We test chips while they are still on their 300 mm wafers, two dies at a time. We need a high pin count probe card to join our tester to both dies.

1. Volume: 100 cards a year. This is a premium tool; contact quality comes before price.
2. Each die has 20 by 30 solder balls at 0.5 mm pitch, all to be contacted. The two dies' centres are 20.6 mm apart, along the short side. Each die has 80 signals; the other balls are supply and ground.
3. The prober lifts the wafer 0.08 mm past first touch, and by error up to 0.125 mm, which must do no damage. Force at 0.08 mm: 1 to 3 gf a ball.
4. Tips in one plane within 0.03 mm. The contact face may sink 0.025 mm at most under full load.
5. At 0.125 mm, nothing but the tips may come within 0.15 mm of the wafer.
6. Any contact carries 0.5 A. Each die has its own sensed supply, up to 1.8 V and 5 A.
7. Wafer at 20 to 85 °C, in clean dry air. Cleaning with isopropanol; no grease or loose coatings.
8. Prober holder: eight M4 screws on a 318 mm circle, the first at 22.5°; locating pins of 6 mm at 0° and 5 mm at 180° on that circle. Its recess takes 340 mm across. Overall height 25 mm at most, mass 6.5 kg at most.
9. The tester's spring pins reach the card's back in four fields, mirrored about both centre lines, each from 11 to 57 mm in x and 76 to 118 mm in y. They need gold pads of 1.4 mm.
10. A single damaged contact must be replaceable. The tips must survive carrying and storage.
11. We have milling, turning, grinding, wire erosion and laser cutting in house, and outside suppliers for mouldings, castings, sheet metal, ceramics, circuit boards, plating and standard hardware.

The designer's answer:

**What 1,200 contacts ask for**

Two fields of 600 balls make 1,200 contacts. At 0.02 N each they press with 24 N. That is little for the metalwork, but the face may sink only 0.025 mm, so stiffness governs, not strength. Each contact needs a soft spring that gives 1 to 3 gf at 0.08 mm and survives 0.125 mm.

**Reaching the inner balls**

Cantilever needles from the side lose. The innermost ball of a 20-column field lies behind nine others, so the needles would need about ten tiers. Upright probes reach every ball alike.

A straight upright beam of the section chosen below buckles only at 4π²EI/L² = 0.058 N, or 5.9 gf (E 130 GPa, section 0.15 x 0.024 mm, length 3.91 mm). That is over the limit before it moves. A beam made with a 0.456 mm bow bends from the start, and in a known direction.

**The probe's force and stress**

The pads behind the probes press each one 0.06 mm, so at 0.08 mm of overtravel the beam is shortened by 0.14 mm. Its bow grows to about 0.655 mm, and the force is 5.9 x (1 - 0.456/0.655) = 1.8 gf. A fuller estimate gives 1.9 gf and 430 MPa, and 550 MPa at 0.125 mm, against a yield of 1,000 MPa for mill-hardened beryllium copper.

At 0.5 A the beam, of about 0.08 Ω, makes 0.02 W. Its middle runs about 25 K above its ends.

The probes are wire-eroded from 0.15 mm foil, clamped in stacks. Etching would not hold a 0.024 mm beam in foil six times as thick. Force follows the cube of beam width, so 0.002 mm either way moves it between about 1.5 and 2.4 gf. Skim cuts must hold that.

Only the last 0.15 mm of the point is plated, with 5 µm of nickel and 2 µm of hard gold. The blade is 0.36 x 0.15 mm, 0.39 mm across corners, and must pass a 0.4 mm guide hole. Plated all over, it would not.

**Keeping neighbours apart at 0.5 mm**

With its shoulders a probe is 0.48 mm wide. Set square to the grid, neighbours would be 0.02 mm apart. Turned 45°, the foils stand 0.20 mm apart face to face, and probes in line on the diagonal clear by 0.23 mm. All bow the same way.

A round guide hole cannot hold that angle. A loose 0.125 mm polyimide sheet does, with a 0.6 x 0.2 mm slot for each probe. A whole probe drops through it during loading.

**A head that keeps its probes**

Two ceramic guide plates sit on a 3.5 mm spacer with a chamber for each field. The ceramic insulates and can be drilled; 0.4 mm is our supplier's smallest drill for it. Each probe has a shoulder at both ends of its beam, and neither passes a guide hole, so the head keeps its probes either way up. With the upper plate off, a single probe can be drawn out from the back.

The lower plate is 1.2 mm thick, hollowed to 0.6 mm at the fields. The probes' shoulders land on the hollow floors, so the ceramic, not the pads, sets the tips' plane.

The spacer is Kovar, which grows like the ceramic at about 5 ppm/K. A steel one would outgrow the plate by about 0.016 mm between screws 46 mm apart over 65 K, and strain the thin fields.

**From 0.5 mm pitch to the tester**

Pads straight on the main board lose. Its supplier drills ten diameters deep at most, so 4.8 mm of board needs holes of 0.48 mm, which leaves 0.02 mm between holes at this pitch. A separate space transformer, 46 mm square and 1.2 mm thick with laser-drilled vias, spreads the pads to solder lands at 2 mm. The 300 mm, 12-layer main board carries them on to the tester pads. Both are bought as bare laminate work, with hard gold where probes or pins touch.

**Lining heels up with pads**

The solder joint places the transformer only roughly, so the mounting frame that carries the head can slide 0.2 mm each way on its screws and dowels. Four holes through the empty head show the transformer's fiducials. The upper plate is an octagon, 47 mm across flats, which leaves those sight lines open. Once centred, the frame is screwed down and its dowel holes are filled with epoxy.

The head then comes off and returns on two dowels of 2 and 1.5 mm, which allow one way round. The thinner stands in a slot, because the steel frame outgrows the spacer by about 0.02 mm between them when hot.

Solder adds 0.05 to 0.1 mm under the transformer, about as much as the whole preload. A steel shim, 0.3 mm before the solder is allowed for, is cut thicker and lapped to suit each card. Its thickness restores the 0.06 mm preload and its wedge levels the tips.

**A backbone with windows**

A solid steel disc of the stiffener's size would weigh 6.6 kg and shut out the tester's pins. The stiffener is instead a rim, a 116 mm hub, four arms and two 20 mm straps, 9.6 mm thick and about 3.9 kg.

If the two straps alone carry 24 N over 250 mm, simply supported, they sink 12 x 250³/(48 x 200,000 x 1,475) = 0.013 mm. The hub adds under 0.001 mm, and the board over its 50 mm capacitor opening about 0.003 mm, which makes 0.017 mm. The rim's own give is left out, and so is the help of the arms. Aluminium would need about 12 mm of thickness just to reach the 0.025 mm limit, with only 0.35 mm of height left to stiffen it, so steel 430 wins and pays in mass.

The tester's pins push the board off the stiffener. Eight M3 screws hold its edge, and an outer plate clamps its middle to straps and arms with ten M2 screws.

**Making 100 a year**

No piece repays a mould or die. Stiffener, shim and holder sheet are laser-cut; the stiffener and shim are then ground. Frame, outer plate, spacer and tip cover are milled, which asks for round inside corners. The ceramic plates have no threads and no press fits: screws and dowels hold in the spacer. Screws, dowels and capacitors are bought.

**Order of assembly**

1. Solder the capacitors, then the transformer, to the board. Press the dowels into stiffener, frame and spacer.
2. Screw the board to the stiffener and the lower plate to the spacer. With this empty head on the frame, align, screw and glue the frame. Fit the outer plate.
3. With the head tips down, lay in the holder sheet, drop in the probes and fit the upper plate over two loading pins.
4. Lap the shim, lower the head on to its dowels and fit eight M1.6 screws.
5. Screw on the tip cover for carrying and storage. It clears the tips by 1.15 mm.

**Check against the brief**

- Contacts: met, 1,200 at 0.5 mm, fields 20.6 mm apart.
- Force: 1.9 gf estimated, 1.5 to 2.4 over the beam's tolerance. With 0.1 mm of bow in the pads it is about 1.1 to 2.9, and 0.022 mm of tip scatter takes the least to about 0.9, under the 1 allowed: flatter pads or a finer beam tolerance are needed; to be tested.
- Overtravel of 0.125 mm: 550 MPa, or 660 with the most preload, against a yield of 1,000; to be tested. Fatigue has no sum yet; the buyer must first name the touchdowns.
- Tip plane: about 0.022 mm estimated; to be tested.
- Sink: about 0.017 mm estimated at 24 N. Thick beams at 0.125 mm press with about 33 N: 0.023 mm of the 0.025 allowed, before the rim's give, which must be worked out; to be tested.
- Clearance to the wafer: met. Tips stand 0.35 mm proud, so 0.225 mm remains at full overtravel, about 0.2 mm after tip scatter, against 0.15 mm asked. Screw heads lie at least 0.05 mm below the ceramic's face.
- Current and die supplies: separate supplies, sense pairs, the 160 signals and the 1.4 mm gold pads are left to the boards' artwork, which is not modelled, nor are the capacitors; heating at 0.5 A to be tested.
- Temperature and cleanliness: the slot and matched growth cover 20 to 85 °C; no grease or paint is used, and isopropanol harms no material in use. Hot running is to be tested.
- Holder: met, 336 of 340 mm across, 22.25 of 25 mm high in use, without the tip cover (25.9 mm with it) and the prober's own M4 screws, 5.6 of 6.5 kg.
- Tester access: met; the pin fields clear the stiffener's arms by 4 mm and its straps by 8 mm. The brief gives no pin force, so the board's bow in the windows is still open: the buyer must name the force, and the bow be worked out from it.
- Repair and carrying: met by the removable head and the cover.
- Price: not costed.

Weak spots that stay open:

- Gold tips wear sooner than rhodium would.
- The 12 µm point presses at about 130 MPa and marks the solder; the buyer is to be asked what mark he allows.
- The ceramic between guide holes is only 0.1 mm thick; its strength needs a sum.
- The beam's 0.002 mm tolerance is finer than our shop can check, so each batch needs its force measured.
- A heel may stray 0.11 mm on its pad, and the tolerances use about 0.10 mm of that. Larger pads or tighter tolerances must give more room.

design.py (build123d, millimetres) builds the pieces and their assembly, and ends with product, the parts list, where each made piece names the folder of its shop programs. Its other words: joins: how the copies of a body hold; flexible: thin and springy; order: each copy with the way it comes from, and how far; stands: false if it is held, hung or bolted down; mounted: what a wall, door or bench holds; beside: lies by the product; part_of: the larger machine; carries: the load of its use; yearly: how many are made in a year; spec: the ratings, loads, sizes and flows of such a product.

FILE: design.py
"""Vertical MEMS probe card for two dies, lying wafer side up. "Lower" is the wafer side, as in use."""
from math import atan2, cos, degrees, radians, sin, tan

from build123d import *
from build123d.topology import SkipClean


def mirrored(*points):
    """The points and their images in both centre lines."""
    return sorted({(i * x, j * y) for x, y in points for i in (1, -1) for j in (1, -1)})


def polar(radius, angle):
    return radius * cos(radians(angle)), radius * sin(radians(angle))


# Probe fields
PITCH, COLUMNS, ROWS = 0.5, 20, 30
SITES = mirrored((10.3, 0))
TIPS = [(x + (i - (COLUMNS - 1) / 2) * PITCH, y + (j - (ROWS - 1) / 2) * PITCH)
        for x, y in SITES for i in range(COLUMNS) for j in range(ROWS)]
GUIDE_D = 0.4

# Probe: two pointed blades and a bowed beam; 1.9 gf and 430 MPa at 0.08 of overtravel, 550 MPa at the full 0.125
FOIL, BLADE_W, BEAM_W, ROOT_R, BOW_ANGLE = 0.15, 0.36, 0.024, 0.15, -45
SHOULDER_W, SHOULDER_L = 0.12, 0.15  # one at each end of the beam: neither passes a guide hole, so the head keeps its probes
HEEL_L, HEEL_POINT, HEEL_FLAT = 1.7, 0.25, 0.06
TIP_PROUD, TIP_POINT, TIP_FLAT, TIP_BEVEL = 0.35, 0.3, 0.012, 15
# The pads press each probe on to the lower plate: the ceramic sets the tips' plane, and the beams take up 0.1 of bow in the pads
PRELOAD = 0.06
PROBE_NEWTONS = 0.02
VOLTS, SITE_AMPS = 1.8, 5  # each die has a sensed supply of its own; its power is spent in the wafer

# Head
HEAD, HEAD_R, PLATE_T, SPACER_T = 60, 1.5, 1.2, 3.5
WEB, CHAMBER = 0.6, (12.5, 17.5, 2.2)
UPPER_AF, UPPER_R, BAND_W, BAND_H = 47, 4, 21, 0.35  # the holder sheet floats in a band across the upper plate
SHEET, SHEET_T, SHEET_HOLE = (46, 20, 2), 0.125, 1.05
SLOT = (0.6, 0.2)  # a whole probe drops straight through it, then stands upright and cannot turn
SLOT_X, SLOT_Y = polar(-SHOULDER_W / 2, BOW_ANGLE)
SLOTS = [(x + SLOT_X, y + SLOT_Y) for x, y in TIPS]
SMALL, SMALL_CLEAR = 1.6, 1.8  # M1.6
SMALL_HEAD_D, SMALL_HEAD_H = 2.4, 0.55  # JCIS 10-70 no. 0 pan head
PLATE_SCREWS = mirrored((0, 13.4), (9.2, 14.7), (16.5, 23.1), (21.4, 9.8), (23.1, 16.5))
UPPER_SCREWS = mirrored((4.6, 17), (15, 13))
PLATE_SEAT_D, PLATE_SEAT_H, PLATE_SCREW_L = 3.3, 0.6, 2.5
RIM = 26.5
HEAD_SCREWS = mirrored((RIM, RIM), (RIM, 0), (0, RIM))
HEAD_SEAT_D, HEAD_SEAT_H, HEAD_SCREW_L = 3, 0.7, 5
COVER_HOLES = mirrored((6.6, RIM))  # tapped for the tip cover
SIGHT_HOLES = mirrored((18.2, 18.2))  # over the transformer's fiducials
LOADING_HOLES = mirrored((0, 21.1))  # for two long pins that lead the upper plate on to the heels
JIG_D, JIG_HOLES = 1, SIGHT_HOLES + LOADING_HOLES + mirrored((13.2, RIM)) + [(x, y) for x in (-RIM, RIM) for y in (12.8, -13.6)]
INDEX_D, INDEX_HOLE = 0.7, (-28.5, 6)
PLATE_PIN_D, PLATE_PIN_L, PLATE_PIN_PROUD, PLATE_PINS = 1, 5, 0.6, mirrored((21.4, 0))  # pressed to a setting block; other dowels flush
# Two sizes of dowel key the head; the thinner stands in a slot, which takes up the frame's growth
HEAD_PIN_D, KEY_PIN_D, HEAD_PIN_L, SLOT_PLAY = 2, 1.5, 6, 0.6
HEAD_PIN, KEY_PIN = HEAD_PINS = [(RIM, 8.3), (-RIM, -8.3)]
LOWER_HOLES = [(HEAD_SEAT_D, HEAD_SCREWS), (SMALL_CLEAR, COVER_HOLES + HEAD_PINS), (JIG_D, JIG_HOLES), (INDEX_D, [INDEX_HOLE])]
PRESS, FINE_PRESS, SLIP = 0.02, 0.01, 0.03  # reamed under size where a dowel is pressed in, over size where a piece slides on it
SHIM_T, SHIM_HOLE = 0.3, 2.2  # lapped to suit each card: its thickness sets the preload, its wedge levels the tips

COVER, COVER_T, COVER_ROOM, COVER_ROOM_H, COVER_SEAT_H = (38, HEAD, 4), 4, (33, 20, 2.2), 1.5, 2.4
COVER_PORTS = mirrored((0, RIM))  # the head can be unscrewed with its cover on

# Mounting frame and outer plate
FRAME, FRAME_R, FRAME_T, SEAT, BREAK = 101.4, 3, 5.5, 2.5, 0.3
POCKET, POCKET_R = 62.6, 1.3
FINGER_W, FINGER_X, FINGER_Y = 13, 13.7, 39.8
WINDOW = (48, 48, 3.5)
MARK_X, MARK_R, MARK_H = -36.8, 3.7, 0.8
FRAME_SCREWS, FRAME_CLEAR, FRAME_SEAT_D, FRAME_SEAT_H = mirrored((46.2, 0), (0, 46.2)), 2.7, 5.2, 1.8
FRAME_PIN_D, FRAME_PIN_L, FRAME_PINS = 2, 18, [(-25, 43), (25, 43)]
FRAME_M, FRAME_PLAY, FRAME_PIN_ROOM = 2.5, 0.4, 4  # play on screws and dowels, to bring the heels on to their pads
GAP, OUTER_W = 1.1, 124.6
OUTER_L, OUTER_R = 210, 8
OUTER_Y = 55.5
OUTER_SCREWS = mirrored((23.2, OUTER_Y), (95, OUTER_Y), (95, 0))
OUTER_CLEAR, OUTER_SEAT_D, OUTER_SEAT_H = 2.2, 4.2, 2.3

# Boards and stiffener
EARTH_D, EARTH_HOLE = 2.5, (-4, 70)  # for an earth lead; the board's own screws bond the metalwork to ground
TRANSFORMER, TRANSFORMER_R, TRANSFORMER_T = 46, 2.5, 1.2
LAND_PITCH, LAND_X, SIGNAL_Y, POWER_ROWS = 2, 3, 15, 8  # solder lands between the two boards
PAD_D, PAD_PITCH, PAD_CORNER, BAND_PITCH = 1.4, (2.3, 2), (11.8, 77.5), 7  # fields of gold tester pads, in bands of three rows
PAD_COLUMNS, BANDS = 20, 6
BOARD_D, BOARD_T = 300, 4.8
BOARD_CLEAR, BOARD_SCREWS = 3.2, [polar(144, 22.5 + 45 * k) for k in range(8)]
STIFFENER_D, STIFFENER_BORE, STIFFENER_T, STIFFENER_R = 336, 276, 9.6, 6
HUB, ARM_W, STRAP_Y, STRAP_W = 116, 14, 58, 20
BAY = (50, 50, 6)  # room for the capacitors
HOLDER_R = 159  # the prober's card holder: 8 x M4, a pin of 6 in a hole and a pin of 5 in a slot
HOLDER_CLEAR, HOLDER_HOLES = 4.5, [polar(HOLDER_R, 22.5 + 45 * k) for k in range(8)]
HOLDER_PIN_D, HOLDER_PIN, HOLDER_KEY_D, HOLDER_KEY, LEAD_IN = 6, (HOLDER_R, 0), 5, (-HOLDER_R, 0), 0.5
BLIND, STIFFENER_THREADS = 7.5, [(2, OUTER_SCREWS + [EARTH_HOLE]), (FRAME_M, FRAME_SCREWS), (3, BOARD_SCREWS)]

# Heights
Z_FRAME = STIFFENER_T + BOARD_T
Z_PADS = Z_FRAME + TRANSFORMER_T  # without the 0.05 to 0.1 of solder, which the shim makes up
Z_HEAD = Z_FRAME + SEAT + SHIM_T
Z_UPPER = Z_HEAD - PLATE_T
Z_LOWER = Z_HEAD + SPACER_T
Z_FACE = Z_LOWER + PLATE_T
PROBE_L = Z_FACE + TIP_PROUD - Z_PADS + PRELOAD  # free length
SHOULDER_Y = PROBE_L - TIP_PROUD - WEB


def at(points, z):
    return [Pos(x, y, z) for x, y in points]


def drilled(blank, holes):
    """The blank with through holes, given as (diameter, places)."""
    with BuildPart() as piece:
        add(blank)
        for d, places in holes:
            with Locations(places):
                Hole(d / 2)
    return piece.part


def pin_slot(d, place):
    """A slot for a locating pin, pointing to the middle."""
    return Pos(place) * SlotOverall(d + SLIP + SLOT_PLAY, d + SLIP, degrees(atan2(place[1], place[0])))


def probe_outline():
    """The bow lies within the shoulders' width; heel and tip are on the y axis, in the beam's line of thrust."""
    edge = BLADE_W / 2
    back, bow = -edge - SHOULDER_W, BLADE_W + SHOULDER_W - BEAM_W
    top = SHOULDER_Y - SHOULDER_L
    quarter = (top - HEEL_L) / 4
    with BuildSketch() as outline:
        with BuildLine():
            for x in (back, back + BEAM_W):
                out = TangentArc((x, HEEL_L), (x + bow / 2, HEEL_L + quarter), tangent=(0, 1))
                crown = TangentArc(out @ 1, (x + bow / 2, top - quarter), tangent=out % 1)
                TangentArc(crown @ 1, (x, top), tangent=crown % 1)
            for y in (HEEL_L, top):
                Line((back, y), (back + BEAM_W, y))
        make_face()
        for rows in ([(HEEL_FLAT, 0), (BLADE_W, HEEL_POINT), (BLADE_W, HEEL_L)],
                     [(BLADE_W, top), (BLADE_W, PROBE_L - TIP_POINT), (TIP_FLAT, PROBE_L)]):
            Polygon([(side * width / 2, y) for side in (1, -1) for width, y in rows[::side]], align=None)
        ramp = (-edge, HEEL_L - SHOULDER_L - SHOULDER_W)
        Polygon(ramp, (-edge, HEEL_L), (back, HEEL_L), (back, HEEL_L - SHOULDER_L), align=None)
        with Locations((back, top)):
            Rectangle(SHOULDER_W, SHOULDER_L, align=Align.MIN)
        for corner in (ramp, (back + BEAM_W, HEEL_L), (back + BEAM_W, top)):
            fillet(outline.vertices().sort_by_distance(corner)[0], ROOT_R)
        with Locations((-edge, SHOULDER_Y + ROOT_R)):  # relief, so that the shoulder lands on its flat
            Circle(ROOT_R, mode=Mode.SUBTRACT)
    return outline.sketch


def make_probe():
    bevel = (FOIL - TIP_FLAT) / 2
    with BuildPart() as probe:
        extrude(probe_outline(), FOIL, dir=(0, 0, 1))
        with BuildSketch(Plane.YZ):
            for z, rise in ((0, bevel), (FOIL, -bevel)):
                Polygon((PROBE_L - bevel / tan(radians(TIP_BEVEL)), z), (PROBE_L, z), (PROBE_L, z + rise), align=None)
        extrude(amount=BLADE_W, both=True, mode=Mode.SUBTRACT)
    return probe.part


def make_lower_guide_plate():
    with BuildPart() as plate:
        with BuildSketch():
            RectangleRounded(HEAD, HEAD, HEAD_R)
            with Locations(SITES):
                RectangleRounded(*CHAMBER, mode=Mode.SUBTRACT)
        extrude(amount=PLATE_T)
        with Locations(at(PLATE_SCREWS, PLATE_T)):
            CounterBoreHole(SMALL_CLEAR / 2, PLATE_SEAT_D / 2, PLATE_SEAT_H)
    with BuildPart() as webs:
        with BuildSketch(Plane.XY.offset(PLATE_T)), Locations(SITES):
            RectangleRounded(*CHAMBER)
        extrude(amount=-WEB)
    rim, fields = drilled(plate.part, LOWER_HOLES + [(PLATE_PIN_D + SLIP, PLATE_PINS)]), drilled(webs.part, [(GUIDE_D, TIPS)])
    with SkipClean():  # one solid, in which each probe field is a face of its own
        return rim + fields


def upper_outline():
    with BuildSketch() as octagon:
        RegularPolygon(UPPER_AF / 2, 8, major_radius=False, rotation=22.5)
        fillet(octagon.vertices(), UPPER_R)
    return octagon.sketch


def make_upper_guide_plate():  # works either way round
    with BuildPart() as plate:
        extrude(upper_outline(), PLATE_T)
        with BuildSketch(Plane.XY.offset(PLATE_T)):
            Rectangle(HEAD, BAND_W)
        extrude(amount=-BAND_H, mode=Mode.SUBTRACT)
        with Locations([place * Rot(X=180) for place in at(UPPER_SCREWS, 0)]):
            CounterBoreHole(SMALL_CLEAR / 2, PLATE_SEAT_D / 2, PLATE_SEAT_H)
    return drilled(plate.part, [(JIG_D, LOADING_HOLES), (PLATE_PIN_D + SLIP, PLATE_PINS), (GUIDE_D, TIPS)])


def make_holder_sheet():
    with BuildPart() as sheet:
        with BuildSketch():
            RectangleRounded(*SHEET)
        extrude(amount=SHEET_T)
    slot = extrude(SlotOverall(*SLOT, BOW_ANGLE), 2 * SHEET_T, both=True)
    return drilled(sheet.part, [(SHEET_HOLE, PLATE_PINS)]) - [place * slot for place in at(SLOTS, 0)]


def make_tip_cover():  # lies on its back
    with BuildPart() as cover:
        with BuildSketch():
            RectangleRounded(*COVER)
        extrude(amount=COVER_T)
        chamfer(cover.edges().filter_by(Plane.XY), BREAK)
        with BuildSketch(Plane.XY.offset(COVER_T)):
            RectangleRounded(*COVER_ROOM)
        extrude(amount=-COVER_ROOM_H, mode=Mode.SUBTRACT)
        with Locations([place * Rot(X=180) for place in at(COVER_HOLES, 0)]):
            CounterBoreHole(SMALL_CLEAR / 2, HEAD_SEAT_D / 2, COVER_SEAT_H)
    return drilled(cover.part, [(HEAD_SEAT_D, COVER_PORTS)])


def make_spacer():
    slot = pin_slot(KEY_PIN_D, KEY_PIN)
    with BuildPart() as spacer:
        with BuildSketch():
            RectangleRounded(HEAD, HEAD, HEAD_R)
            with Locations(SITES):
                RectangleRounded(*CHAMBER, mode=Mode.SUBTRACT)
            add(slot, mode=Mode.SUBTRACT)
        extrude(amount=SPACER_T)
        with Locations(at(HEAD_SCREWS, SPACER_T)):
            CounterBoreHole(SMALL_CLEAR / 2, HEAD_SEAT_D / 2, HEAD_SEAT_H)
    return drilled(spacer.part, [(SMALL, PLATE_SCREWS + UPPER_SCREWS + COVER_HOLES), (JIG_D, JIG_HOLES),
                                 (PLATE_PIN_D - FINE_PRESS, PLATE_PINS), (HEAD_PIN_D + SLIP, [HEAD_PIN])])


def make_shim():
    with BuildPart() as shim:
        with BuildSketch():
            RectangleRounded(HEAD, HEAD, HEAD_R)
            RectangleRounded(*WINDOW, mode=Mode.SUBTRACT)
        extrude(amount=SHIM_T)
    return drilled(shim.part, [(SHIM_HOLE, HEAD_SCREWS + HEAD_PINS)])


def pocket_outline():
    """The head's pocket with its four finger pockets."""
    with BuildSketch() as pocket:
        Rectangle(POCKET, POCKET)
        with Locations(mirrored((FINGER_X, 0))):
            Rectangle(FINGER_W, 2 * FINGER_Y)
        fillet(pocket.vertices(), POCKET_R)
    return pocket.sketch


def make_mounting_frame():
    with BuildPart() as frame:
        with BuildSketch():
            RectangleRounded(FRAME, FRAME, FRAME_R)
            RectangleRounded(*WINDOW, mode=Mode.SUBTRACT)
        extrude(amount=FRAME_T)
        with BuildSketch(Plane.XY.offset(SEAT)):
            add(pocket_outline())
        extrude(amount=FRAME_T, mode=Mode.SUBTRACT)
        with Locations(at(FRAME_SCREWS, FRAME_T)):
            CounterBoreHole((FRAME_M + FRAME_PLAY) / 2, FRAME_SEAT_D / 2, FRAME_SEAT_H)
        chamfer(frame.edges().group_by(Axis.Z)[-1], BREAK)
        with BuildSketch(Plane.XY.offset(FRAME_T)), Locations((MARK_X, 0)):  # shows which way the head goes in
            RegularPolygon(MARK_R, 3, rotation=180)
        extrude(amount=-MARK_H, taper=45, mode=Mode.SUBTRACT)
        with Locations([place * Rot(X=180) for place in at(FRAME_PINS, 0)]):  # filled with epoxy from above
            CounterBoreHole(FRAME_PIN_D / 2, (FRAME_PIN_D + FRAME_PLAY) / 2, FRAME_PIN_ROOM)
    return drilled(frame.part, [(SMALL, HEAD_SCREWS), (HEAD_PIN_D - PRESS, [HEAD_PIN]), (KEY_PIN_D - PRESS, [KEY_PIN])])


def outer_outline():
    with BuildSketch() as outline:
        RectangleRounded(OUTER_L, OUTER_W, OUTER_R)
        RectangleRounded(FRAME + 2 * GAP, FRAME + 2 * GAP, FRAME_R + GAP, mode=Mode.SUBTRACT)
    return outline.sketch


def make_outer_plate():
    with BuildPart() as plate:
        extrude(outer_outline(), FRAME_T)
        chamfer(plate.edges().group_by(Axis.Z)[-1], BREAK)
        with Locations(at(OUTER_SCREWS, FRAME_T)):
            CounterBoreHole(OUTER_CLEAR / 2, OUTER_SEAT_D / 2, OUTER_SEAT_H)
    return plate.part


def stiffener_outline():
    """Rim, hub, arms and two straps; the tester's spring pins reach the board through the windows."""
    with BuildSketch() as windows:
        Circle(STIFFENER_BORE / 2)
        Rectangle(HUB, HUB, mode=Mode.SUBTRACT)
        for turn in (0, 90):
            Rectangle(STIFFENER_D, ARM_W, rotation=turn, mode=Mode.SUBTRACT)
        with Locations(mirrored((0, STRAP_Y))):
            Rectangle(STIFFENER_D, STRAP_W, mode=Mode.SUBTRACT)
        fillet(windows.vertices(), STIFFENER_R)
    with BuildSketch() as outline:
        Circle(STIFFENER_D / 2)
        add(windows.sketch, mode=Mode.SUBTRACT)
        RectangleRounded(*BAY, mode=Mode.SUBTRACT)
    return outline.sketch


def make_stiffener():
    slot = pin_slot(HOLDER_KEY_D, HOLDER_KEY)
    with BuildPart() as stiffener:
        extrude(stiffener_outline(), STIFFENER_T)
        with BuildSketch():
            add(slot)
            with Locations(HOLDER_PIN):
                Circle((HOLDER_PIN_D + SLIP) / 2)
        extrude(amount=STIFFENER_T, mode=Mode.SUBTRACT)
        chamfer(stiffener.edges(Select.LAST).group_by(Axis.Z)[-1], LEAD_IN)
        for d, places in STIFFENER_THREADS:
            with Locations(at(places, STIFFENER_T)):
                Hole(d / 2, BLIND)
    return drilled(stiffener.part, [(HOLDER_CLEAR, HOLDER_HOLES), (FRAME_PIN_D - PRESS, FRAME_PINS)])


BOARD_HOLES = [(OUTER_CLEAR, OUTER_SCREWS), (FRAME_CLEAR, FRAME_SCREWS), (BOARD_CLEAR, BOARD_SCREWS), (FRAME_PIN_D + 0.05, FRAME_PINS)]


def make_main_board():
    with BuildPart() as board:
        with BuildSketch():
            Circle(BOARD_D / 2)
        extrude(amount=BOARD_T)
    return drilled(board.part, BOARD_HOLES + [(EARTH_D, [EARTH_HOLE])])


def make_space_transformer():
    with BuildPart() as transformer:
        with BuildSketch():
            RectangleRounded(TRANSFORMER, TRANSFORMER, TRANSFORMER_R)
        extrude(amount=TRANSFORMER_T)
    return transformer.part


def make_screw(d, length, head_d, head_h, crown, key=0):
    """With a hexagon socket for that key, or else a cross recess."""
    with BuildPart() as screw:
        Cylinder(head_d / 2, head_h, align=(Align.CENTER, Align.CENTER, Align.MIN))
        fillet(screw.edges().sort_by(Axis.Z)[-1], crown)
        Cylinder(d / 2, length, align=(Align.CENTER, Align.CENTER, Align.MAX))
        with BuildSketch(Plane.XY.offset(head_h)):
            if key:
                RegularPolygon(key / 2, 6, major_radius=False)
            else:
                for turn in (0, 90):
                    Rectangle(0.85 * d, 0.2 * d, rotation=turn)
        extrude(amount=-0.7 * head_h, mode=Mode.SUBTRACT)
    return screw.part


def make_dowel(d, length):
    with BuildPart() as dowel:
        Cylinder(d / 2, length, align=(Align.CENTER, Align.CENTER, Align.MIN))
        chamfer(dowel.edges().filter_by(GeomType.CIRCLE), d / 10)
    return dowel.part


if __name__ == "__main__":
    probe, upright = make_probe(), Rot(Z=BOW_ANGLE) * Rot(X=90) * Pos(Z=-FOIL / 2)
    plate_screw = make_screw(SMALL, PLATE_SCREW_L, SMALL_HEAD_D, SMALL_HEAD_H, 0.25)
    head_screw = make_screw(SMALL, HEAD_SCREW_L, SMALL_HEAD_D, SMALL_HEAD_H, 0.25)
    outer_screw = make_screw(2, 12, 3.8, 2, 0.2, key=1.5)
    frame_screw = make_screw(FRAME_M, 12, 4.7, 1.4, 1.15, key=1.5)
    board_screw = make_screw(3, 10, 5.7, 1.65, 1.4, key=2)
    plate_dowel = make_dowel(PLATE_PIN_D, PLATE_PIN_L)
    frame_dowel = make_dowel(FRAME_PIN_D, FRAME_PIN_L)
    aside = Pos(X=-STIFFENER_D / 2 - COVER[0])
    assembly = Compound(children=[
        Pos() * make_stiffener(),  # Stiffener-1
        Pos(Z=STIFFENER_T) * make_main_board(),  # Main board-1
        Pos(Z=Z_FRAME) * make_space_transformer(),  # Space transformer-1
        Pos(Z=Z_FRAME) * make_mounting_frame(),  # Mounting frame-1
        Pos(Z=Z_FRAME) * make_outer_plate(),  # Outer plate-1
        Pos(Z=Z_FRAME + SEAT) * make_shim(),  # Shim-1
        Pos(Z=Z_HEAD) * make_spacer(),  # Spacer-1
        Pos(Z=Z_UPPER) * make_upper_guide_plate(),  # Upper guide plate-1
        Pos(Z=Z_HEAD - SHEET_T) * make_holder_sheet(),  # Holder sheet-1
        Pos(Z=Z_LOWER) * make_lower_guide_plate(),  # Lower guide plate-1
        *[p * frame_dowel for p in at(FRAME_PINS, 0)],  # Frame dowel
        Pos(*HEAD_PIN, Z_FRAME) * make_dowel(HEAD_PIN_D, HEAD_PIN_L),  # Head dowel-1
        Pos(*KEY_PIN, Z_FRAME) * make_dowel(KEY_PIN_D, HEAD_PIN_L),  # Key dowel-1
        *[p * plate_dowel for p in at(PLATE_PINS, Z_LOWER + PLATE_PIN_PROUD - PLATE_PIN_L)],  # Plate dowel
        *[p * board_screw for p in at(BOARD_SCREWS, Z_FRAME)],  # Board screw
        *[p * frame_screw for p in at(FRAME_SCREWS, Z_FRAME + FRAME_T - FRAME_SEAT_H)],  # Frame screw
        *[p * outer_screw for p in at(OUTER_SCREWS, Z_FRAME + FRAME_T - OUTER_SEAT_H)],  # Outer screw
        *[p * head_screw for p in at(HEAD_SCREWS, Z_LOWER - HEAD_SEAT_H)],  # Head screw
        *[p * plate_screw for p in at(PLATE_SCREWS, Z_FACE - PLATE_SEAT_H)],  # Plate screw
        *[p * Rot(X=180) * plate_screw for p in at(UPPER_SCREWS, Z_UPPER + PLATE_SEAT_H)],  # Plate screw
        *[p * upright * probe for p in at(TIPS, Z_PADS - PRELOAD)],  # Probe
        aside * make_tip_cover(),  # Tip cover-1
        *[aside * p * Rot(X=180) * head_screw for p in at(COVER_HOLES, SMALL_HEAD_H)],  # Cover screw
    ])


def copies(name, places, first=1):
    return [f"{name}-{first + k}" for k in range(len(places))]


def put(names, side=1):
    return {"put": names, "from": [0, 0, side], "travel": 20}


PROBES, HEAD_DOWELS, COVER_SCREWS = copies("Probe", TIPS), ["Head dowel-1", "Key dowel-1"], copies("Cover screw", COVER_HOLES)
product = {
    "name": "Vertical MEMS probe card, two sites",
    "yearly": 100,
    "pieces": {
        "Stiffener": {"folder": "stiffener", "material": "stainless steel 430", "finish": "stainless steel"},
        "Main board": {"folder": "main_board", "material": "FR4", "finish": "#0f5c3a plastic"},
        # The transformer is a build-up laminate on a high-Tg core
        "Space transformer": {"folder": "space_transformer", "material": "FR4", "finish": "#0f5c3a plastic"},
        "Mounting frame": {"folder": "mounting_frame", "material": "stainless steel 430", "finish": "stainless steel"},
        "Outer plate": {"folder": "outer_plate", "material": "stainless steel 430", "finish": "stainless steel"},
        "Shim": {"folder": "shim", "material": "stainless steel 430", "finish": "stainless steel"},
        "Spacer": {"folder": "spacer", "material": "nickel alloy Kovar", "finish": "nickel"},
        # Both plates are of a grey nitride grade of machinable ceramic that grows like the spacer (5 ppm/K)
        "Upper guide plate": {"folder": "upper_guide_plate", "material": "ceramic machinable", "finish": "#8d989e ceramic"},
        "Lower guide plate": {"folder": "lower_guide_plate", "material": "ceramic machinable", "finish": "#8d989e ceramic"},
        "Holder sheet": {"folder": "holder_sheet", "material": "polyimide film", "finish": "#c8781e plastic"},
        "Tip cover": {"folder": "tip_cover", "material": "PC ESD", "finish": "black plastic"},
        "Probe": {"folder": "probe", "material": "beryllium copper", "finish": "#45494e nickel", "flexible": True},
        **{name: {"bought": f"hardened dowel pin {d} m6 x {length}, stainless, ISO 8734",
                  "material": "stainless steel 440C", "finish": "stainless steel"}
           for name, d, length in (("Frame dowel", FRAME_PIN_D, FRAME_PIN_L), ("Head dowel", HEAD_PIN_D, HEAD_PIN_L),
                                   ("Key dowel", KEY_PIN_D, HEAD_PIN_L), ("Plate dowel", PLATE_PIN_D, PLATE_PIN_L))},
        "Board screw": {"bought": "ISO7380 M3x10", "finish": "stainless steel"},
        "Frame screw": {"bought": "ISO7380 M2.5x12", "finish": "stainless steel"},
        "Outer screw": {"bought": "ISO4762 M2x12", "finish": "stainless steel"},
        **{name: {"bought": f"precision pan head screw M{SMALL} x {length}, cross recess, JCIS 10-70",
                  "material": "stainless steel 304", "finish": "stainless steel",
                  "threads": [{"male": True, "d": SMALL, "pitch": 0.35, "from": [0, 0, 0], "to": [0, 0, -length]}]}
           for name, length in (("Head screw", HEAD_SCREW_L), ("Cover screw", HEAD_SCREW_L), ("Plate screw", PLATE_SCREW_L))},
    },
    "joins": [
        ["Space transformer-1", "Main board-1", "solder"],
        *[[pin, "Stiffener-1", "press"] for pin in copies("Frame dowel", FRAME_PINS)],
        *[[pin, "Mounting frame-1", "glue"] for pin in copies("Frame dowel", FRAME_PINS)],
        *[[pin, "Mounting frame-1", "press"] for pin in HEAD_DOWELS],
        *[[pin, "Spacer-1", "press"] for pin in copies("Plate dowel", PLATE_PINS)],
    ],
    "order": [
        {"put": ["Stiffener-1"]},
        put(copies("Frame dowel", FRAME_PINS)),
        {"group": "board", "steps": [{"put": ["Main board-1"]}, put(["Space transformer-1"])]},
        put(["@board"]),
        put(copies("Board screw", BOARD_SCREWS)),
        {"group": "frame", "steps": [{"put": ["Mounting frame-1"]}, put(HEAD_DOWELS)]},
        put(["@frame"]),
        # With the empty head on it, the frame is slid until the fiducials are centred in the sight holes, then screwed and glued
        put(copies("Frame screw", FRAME_SCREWS)),
        put(["Outer plate-1"]),
        put(copies("Outer screw", OUTER_SCREWS)),
        {"group": "head", "steps": [
            {"put": ["Spacer-1"]},
            put(copies("Plate dowel", PLATE_PINS)),
            put(["Lower guide plate-1"]),
            put(copies("Plate screw", PLATE_SCREWS)),
            put(["Holder sheet-1"], -1),
            *[put(PROBES[k::4], -1) for k in range(4)],  # tips down, straight through the holder sheet, home to the shoulder
            put(["Upper guide plate-1"], -1),
            put(copies("Plate screw", UPPER_SCREWS, len(PLATE_SCREWS) + 1), -1),
        ]},
        put(["Shim-1"]),
        put(["@head"]),
        put(copies("Head screw", HEAD_SCREWS)),
        put(COVER_SCREWS),
        put(["Tip cover-1"]),
    ],
    "beside": ["Tip cover-1", *COVER_SCREWS],
    "part_of": "wafer prober",
    "stands": False, "mounted": ["Stiffener-1"],  # in use it is bolted into the card holder, tips down
    "carries": [{"on": ["Space transformer-1"], "newtons": len(TIPS) * PROBE_NEWTONS}],
    # The watts only pass through the card
    "spec": {"wafer": 300, "range_c": [20, 85], "volts": VOLTS, "watts": VOLTS * SITE_AMPS * len(SITES), "grams": 5600,
             "size": [STIFFENER_D, STIFFENER_D, Z_FACE + TIP_PROUD],
             "mates": [["Stiffener-1", f"PCD {2 * HOLDER_R}"], ["Main board-1", "tester spring-pin pads"],
                       ["Lower guide plate-1", f"solder balls at {PITCH} pitch"]]},
}
